A maker of 12.8 V lithium iron phosphate packs, each with four cells in series, needs a protection and balancing board to build into the pack. Its customers run lamps, pumps and small inverters and charge through the same two leads. Overcharge, deep discharge or a short circuit can ruin the cells or start a fire, and unequal cells cost capacity.

The board lies on insulating paper over the cells, inside the pack's wrap. Cell straps arrive over its long sides: pack negative and pack positive at opposite ends of the front side, the first tap behind negative, the third behind positive, and the second at the front, about a third of the way from positive. The pack builder spot-welds the straps and solders the output leads, which leave near the positive end. Neither output is earthed. The charger gives 14.6 V with a current limit.

We are an electronics maker with assembly lines, a test department and a toolroom. Our suppliers cover castings, mouldings, cable sets, circuit boards, turned parts, pressings and electronic components.

| Need | Target or limit |
|---|---|
| Yearly volume | 100,000 |
| Room | 115 x 40 mm, 5 mm high without leads |
| Mass | 20 g at most |
| Continuous current | 20 A, 0 to 40 °C ambient, in the pack |
| Heat at that current | 2.5 W at most |
| Short circuit | 300 A, leads up to 1 m, broken within 1 ms without damage |
| Cell voltage | never above 3.9 V or below 2.0 V |
| Balancing | at least 40 mA per cell near full charge |
| Storage loss | 1 Ah a year at most |
| Main straps | nickel-clad copper, 6 x 0.3 mm |
| Tap straps | nickel, 5 x 0.15 mm |
| Output leads | 4 mm² |
| Works cost | 5 euros at most, tested |

# The design

## What the pack asks of the board

The hard cases are:

- **Steady load.** 20 A in a wrapped pack at 40 °C, with one face against the cells.
- **Short circuit.** 300 A, with perhaps 2 µH in the leads. They hold ½ × 2 µH × 300² = 0.09 J, which the switch must absorb as it opens, along with what the cells deliver until the current stops.
- **Storage.** 1 Ah a year is 114 µA for everything that stays awake.

The underside must be flat, so every component goes on top. That also allows a single soldering pass, which helps the cost.

## Breaking a current that flows both ways

| Choice | Taken | Alternative | Why the alternative loses |
|---|---|---|---|
| Switch | two opposed banks of MOSFETs | relay | a 20 A power relay is far taller than 5 mm |
| Line broken | negative | positive | N-channel parts there need a gate supply above pack voltage; the outputs float, so negative may be broken |
| Conductors | two layers of 70 µm copper | four layers | a dearer bare board, while I estimate 1.9 W with two layers, under the heat limit as long as the balancers are off |
| Cooling | copper pours and vias | 100 x 36 x 2 mm aluminium spreader | it weighs 19 g and takes the total to 31 g |

Charger and load share the leads. A MOSFET's body diode conducts one way even when the device is off, so one bank cannot stop both directions. The charge bank and the discharge bank therefore face each other with their drains joined.

The short circuit sets the number in the discharge bank, which breaks it. I choose 40 V parts in a 5 x 6 mm package, with an avalanche rating of 88 A to be confirmed on the data sheet. I allow 7 % for uneven sharing, which tests must confirm, as the part that breaks down first takes more. Three in parallel would see 300 / 3 × 1.07 = 107 A, which is over the rating. Four see 80 A. The charge bank carries the same current and gets four as well, which makes eight MOSFETs.

## One straight path for 20 A

Current enters at P- near the positive end and must leave at B- at the other end. I put everything it passes in that order along the length:

- P- pad at x = 10.4 mm
- first via field at 55.5 mm
- charge bank at 65.3 mm
- discharge bank at 73.3 mm
- second via field at 80.5 mm
- shunts at 86.4 mm
- third via field at 96.3 mm, beside the B- terminal

Each bank is a column of four at 6.4 mm pitch across the board. A single row of eight along the length would give the MOSFETs paths of unequal length, and they would share the current worse.

The control chip and balancers sit between the P- pad and the first field. The return current passes beneath them, mostly on the underside. A pour 16 mm wide and 70 µm thick has 1.1 mm² of section. Over 45 mm that is 0.0175 × 45 / 1.1 = 0.7 milliohm, or 0.3 W at 20 A. Copper of 35 µm would double the loss in all the pours, and there is no heat margin to spare at 40 °C.

The three fields have 70, 63 and 50 vias of 0.5 mm. The smallest carries 20 / 50 = 0.4 A a via. The P- pad has 16 vias of 0.3 mm along three sides, which leaves 3.95 mm clear between the side rows for the lead. If all the current went down through them, each would carry 1.25 A.

B+ needs no switch. Its terminal lies 13 mm from the P+ pad, and pours join the two. Both output pads are 5 x 5 mm, with 3.6 mm between their edges.

## Terminals that survive a spot welder

A strap cannot be welded straight to 70 µm copper, because the pulse would burn through and lift it. Each strap therefore gets a nickel plate of 6 x 4.5 x 0.4 mm, soldered down with the other parts. It is thicker than the thickest strap, 0.3 mm, so the weld can form in nickel above the solder. The 6 mm side takes the full width of the main strap.

The plates stand 0.75 mm from the long edges. Their solder lands are 0.25 mm larger all round, so copper stays 0.5 mm from the edge. Copper of other taps, and of the main path where the plate is not part of it, keeps 2 mm from each plate on both faces.

## Sensing, balancing and sleeping

Two 5 milliohm shunts in parallel give 2.5 milliohm: 50 mV at 20 A, and 0.5 W in each. A third shunt place stays empty. The chip's first limit is 0.1 V after 10 ms. Its second is 0.5 V, nominally 200 A, after 0.3 ms.

The thermistor's current also passes through a resistor in the chip's sense line and lowers the first limit as the board warms, from about 33 A with the thermistor at 25 °C to 27 A at 50 °C.

Each cell has its own detector, which lays 68 ohm across it at 3.6 V. That bleeds 3.6 / 68 = 53 mA and makes 0.19 W, which a 1206 resistor can take.

A 330 kilohm resistor turns the charge bank off. With 22 kilohm in series it draws 12.8 / 352,000 = 36 µA while the pack is stored. At 100 kilohm it would draw 105 µA, and the total would pass the limit.

## What we have made and what we buy

| Piece | Material | Process at this volume | What the process asks |
|---|---|---|---|
| Board, 102 x 36 x 1.2 mm | FR4 | drilled, plated, etched, masked and tinned in panels, then scored | a plain rectangle, copper clear of the edge, few drill sizes |
| Weld plate, five per board | nickel alloy 200 | blanked from strip, one a stroke, then tumbled | one thickness, rounded corners, no small features |

The protection chip, MOSFETs, shunts, detectors, resistors, capacitors, diode and thermistor are bought on reels in standard packages. The board has no mounting holes, as the pack's wrap holds it.

## Assembly in one pass

1. Print solder paste on the panel.
2. Place the small chips, then the ICs, MOSFETs and shunts.
3. Place the five weld plates from tape.
4. Reflow once and inspect.
5. Break out the boards.
6. Test thresholds, delays, balancing and idle current on simulated cells.

## Check against the brief

The model that follows has none of the changes asked for below, and each of them holds up its release.

| Target | Verdict |
|---|---|
| Volume | Not shown: the time each board takes on the line and the test bench has to be worked out for 100,000 a year |
| Room | Met: 102 x 36 mm in 115 x 40 mm. With 1.2 mm of board and no package over 2.5 mm, height stays under 4 mm with copper and solder, and 5 mm is allowed |
| Mass | Met: about 12 g of the 20 g. Even with solid copper on both faces, 8.2 g of FR4, 4.6 g of copper and 0.5 g of plates leave 6.7 g for small parts and solder |
| 20 A at 40 °C in the pack | Missed. I estimate a cut-off near 19 A against the cells, and the chip's tolerance can take up to 4 A off that. The thermistor must move from the sense line to a comparator that opens both banks at a fixed copper temperature, still to be worked out. The first limit is then 0.1 / 0.0025 = 40 A |
| Heat | To be tested under load: about 4.8 milliohm × 20² = 1.9 W. Missed when charging at 20 A with all four balancers on: 1.9 + 4 × 0.19 = 2.7 W. The path must come down to 4.2 milliohm, by more copper or better MOSFETs, unless the buyer confirms a charger limit of 18 A or less |
| Short circuit | To be tested: estimated 0.3 ms delay plus 0.15 ms for the gates to empty. The margin is thin: 80 A in the most loaded MOSFET against 88 A. Its share of the energy must also be worked out and checked on the data sheet |
| Cell voltage | Missed at 2.0 V: the board's own draw goes on after cut-off, so an empty pack must be recharged soon. The chip and the comparator must then power down until a charger is connected, and the time this gains has to be worked out. To be tested: limits of 3.75 V and 2.3 V are set in the chip at its factory, and the order code must be confirmed |
| Balancing | To be tested: 53 mA calculated |
| Storage loss | To be tested: about 80 µA × 8,760 h = 0.7 Ah a year. The comparator and second thermistor asked for here may add 114 − 80 = 34 µA at most |
| Straps and leads | 6 mm and 5 mm straps fit the 6 mm plates, and the lead fits its pad; weld strength to be tested |
| Works cost | Not costed: parts, assembly and test must be priced against the 5 euros before release. Two layers, one populated side, one reflow, a rectangular outline and no connectors serve it; the comparator and the second thermistor with its leads add to it |

These weak spots remain, and I accept only those for which no change is asked:

- **Lasting overload.** A load just under the trip point can heat the copper to an estimated 147 °C against a cold pack if the chip's limit is at its upper end. The comparator's thermistor must sit on the hottest copper and stop this. This needs a test before release.
- **Temperature guard.** At 20 A it opens near 65 °C, but the point moves with load, with pack voltage and with about 12 K of chip tolerance. It guards the board, not the cells. Nothing stops charging below 0 °C, so the charger or user must. Cold charging can short a cell inside and start a fire, so a second thermistor, on leads and against a cell, must open both banks below 0 °C. That costs parts, storage current and a soldering step after the reflow, and it cuts off the load in frost too. Its circuit and the place for its leads have still to be worked out.
- **Storage current.** The charge bank's gate resistor takes nearly half of it. In return the bank turns off quickly without another transistor.
- **Second tap.** The top cell's balancer has gate and supply copper within 1.2 mm of the plate, behind 470 ohm.
- **Service.** A faulty board is replaced whole, and the cell straps are live while they are cut. A slip can short them and burn someone, so instructions, not yet written, must go out with the boards and say to cut each singly with insulated cutters and cap it at once.

design.py (build123d, millimetres) builds the pieces and their assembly, and ends with product, the parts list, where each made piece names the folder of its shop programs. Its other words: joins: how the copies of a body hold; order: each copy with the way it comes from, and how far; part_of: the larger machine; yearly: how many are made in a year; spec: the ratings, loads, sizes and flows of such a product; tools: tool points with their payload.

FILE: design.py
"""Protection and balancing board for four LiFePO4 cells in series: 12.8 V, 20 A."""
from build123d import *

VOLTS, AMPS = 12.8, 20  # rating

# Board; the origin is the front left corner of its underside
LENGTH, WIDTH, THICK = 102, 36, 1.2
GREEN = "#006a52"  # solder mask

# Nickel plates, to which the cells' straps are spot-welded
PLATE_L, PLATE_W = 6, 4.5
PLATE_T = 0.4
PLATE_R = 0.2  # corners of the punch
PLATE_END, PLATE_SIDE = 3.8, 3  # centres from the board's edges
LAND_MARGIN = 0.25  # room for the solder's fillet round a plate
STRAP_GAP = 2  # from a plate to the copper of other taps and of the main path, on both faces
PLATES = {
    "B-": (LENGTH - PLATE_END, PLATE_SIDE),
    "B1": (LENGTH - PLATE_END, WIDTH - PLATE_SIDE),
    "B2": (36, PLATE_SIDE),
    "B3": (4.7, WIDTH - PLATE_SIDE),
    "B+": (PLATE_END, PLATE_SIDE),
}

# Solder pads P+ and P- for the leads of load and charger
OUT_PAD, OUT_X, OUT_PLUS_Y, OUT_MINUS_Y = 5, 10.4, 14.2, 22.8
RIM_D, RIM_PITCH, RIM_N = 0.3, 0.85, 6  # vias along three sides of P-

# Tinned fields, whose vias tie the pours of the two faces: centre, size, columns, rows
FIELD_D, WIDE_PITCH, CLOSE_PITCH = 0.5, 1.15, 1.05
FIELDS = {
    "P-": ((55.5, 17), (5.2, 16), [-2.7, -1.7, -0.6, 1.3, 2.3],
           [WIDE_PITCH * (k - 6.5) for k in range(14)]),
    "SHUNT": ((80.5, 17.6), (2.7, 23.4), [CLOSE_PITCH * k for k in (-1, 0, 1)],
              [WIDE_PITCH * (k - 10) + 0.4 for k in range(21)]),
    "B-": ((96.3, 15.7), (6, 16), [WIDE_PITCH * k for k in range(-2, 3)],
           [CLOSE_PITCH * k - 0.4 for k in (-6.5, -4, -3, -2, 2, 3, 4, 6, 7, 8)]),
}

# Main switch, two banks of MOSFETs, and the shunts
CHARGE_X, DISCHARGE_X, FET_Y, FET_PITCH, FET_N = 65.3, 73.3, 9.8, 6.4, 4
FET_H, FET_TOE = 1, 0.25  # height of the body; extra length of its lands
CHARGE_R_AT, DISCHARGE_R_AT = (42.6, 20.7), (75.2, 32.8)  # the banks' gate resistors
SHUNT_X, SHUNT_YS = 86.4, (7.7, 13.9)

# Protection chip and the small parts round it
IC_AT = (30.9, 23.3)
CHIP_PITCH = 1.35
NTC_H, CERAMIC = 0.8, "#b08a5a"  # the thermistor is a ceramic chip, like the capacitors
INPUT_X, INPUT_Y = 23.5, 26.95  # first of the column on its left
OUTPUT_X, OUTPUT_Y = 38.1, 29.3  # first of the column on its right
FILTER_X, FILTER_Y = 28.1, 27.6  # first of the row behind it
DIODE_AT, RESERVOIR_AT, TOP_FILTER_AT = (22.9, 28.4), (23.5, 19.5), (25.55, 21.1)

# Balancers: a row for each cell, the lowest cell at the rear
ROW_Y, ROW_PITCH = 17.6, 3.3
BLEED_X, BLEED_FET_X, DETECTOR_X, DETECTOR_C_X, DETECTOR_R_X = 25.4, 30.3, 34.4, 37.2, 38.7

# Places that stay empty
SPARE_DIODE_AT, SPARE_SHUNT_AT, SPARE_SOT_AT = (17.2, 19), (SHUNT_X, 22), (45.1, 23.3)
SPARE_CHIPS_AT = [(42, 25.6), (44.3, 26.5), (45.9, 26.5), (46.1, 19.9), (47.8, 19.9)]

# Copper: its margin to the edge, and the covered vias that tie the top pours to the underside's
EDGE, STITCH_PITCH = 0.5, 1.2
LANE, VIA_LANE = 0.5, 0.65  # pitch of signal tracks, and of those that pass a via


def field_holes(net):
    (x, y), _, columns, rows = FIELDS[net]
    return [(x + dx, y + dy) for dx in columns for dy in rows]


def rim_holes():
    half = RIM_PITCH * (RIM_N - 1) / 2
    return [(OUT_X - half + i * RIM_PITCH, OUT_MINUS_Y - half + j * RIM_PITCH)
            for i in range(RIM_N) for j in range(RIM_N) if i in (0, RIM_N - 1) or j == 0]


def make_board():
    with BuildPart() as board:
        with BuildSketch():
            Rectangle(LENGTH, WIDTH, align=Align.MIN)
        extrude(amount=THICK)
        with Locations(*[at for net in FIELDS for at in field_holes(net)]):
            Hole(FIELD_D / 2)
        with Locations(*rim_holes()):
            Hole(RIM_D / 2)
    return board.part


def make_weld_plate():
    with BuildPart() as plate:
        with BuildSketch():
            RectangleRounded(PLATE_L, PLATE_W, PLATE_R)
        extrude(amount=PLATE_T)
    return plate.part


if __name__ == "__main__":
    weld_plate = make_weld_plate()
    assembly = Compound(children=[
        Location((0, 0, 0)) * make_board(),  # Board-1
        *[Location((x, y, THICK)) * weld_plate for x, y in PLATES.values()],  # Weld plate
    ])

plates = [f"Weld plate-{k + 1}" for k in range(len(PLATES))]
MAIN_STRAP = "spot-welded strap of nickel-clad copper, 6 x 0.3"  # carries the load
TAP_STRAP = "spot-welded nickel strap, 5 x 0.15"  # carries the balancer's current
product = {
    "name": "4S LiFePO4 battery protection and balancing board",
    "yearly": 100000,
    "pieces": {
        # The green is solder mask on glass epoxy
        "Board": {"folder": "board", "material": "FR4", "finish": f"{GREEN} plastic"},
        "Weld plate": {"folder": "weld_plate", "material": "nickel alloy 200", "finish": "nickel"},
    },
    "joins": [[plate, "Board-1", "solder"] for plate in plates],
    # The plates are put on tape, placed with the other parts and soldered in the same reflow
    "order": [{"put": ["Board-1"]}, {"put": plates, "from": [0, 0, 1], "travel": 10}],
    "part_of": "12.8 V LiFePO4 battery pack",
    "spec": {
        "volts": VOLTS, "amps": AMPS, "ka": 0.3, "watts_lost": 2, "cooling": "AN", "ip": 0,
        "size": [LENGTH, WIDTH, None], "grams": 12,
        # No standard governs these faces
        "mates": [*[[plate, MAIN_STRAP if net in ("B-", "B+") else TAP_STRAP] for plate, net in zip(plates, PLATES)],
                  ["Board-1", "soldered leads 4 mm2"]],
        # Load and charger come off first; the cells' straps are live while they are cut
        "swap": {"pull": [0, 0, 1], "grip": "Board-1", "live": True, "tools": True},
    },
}
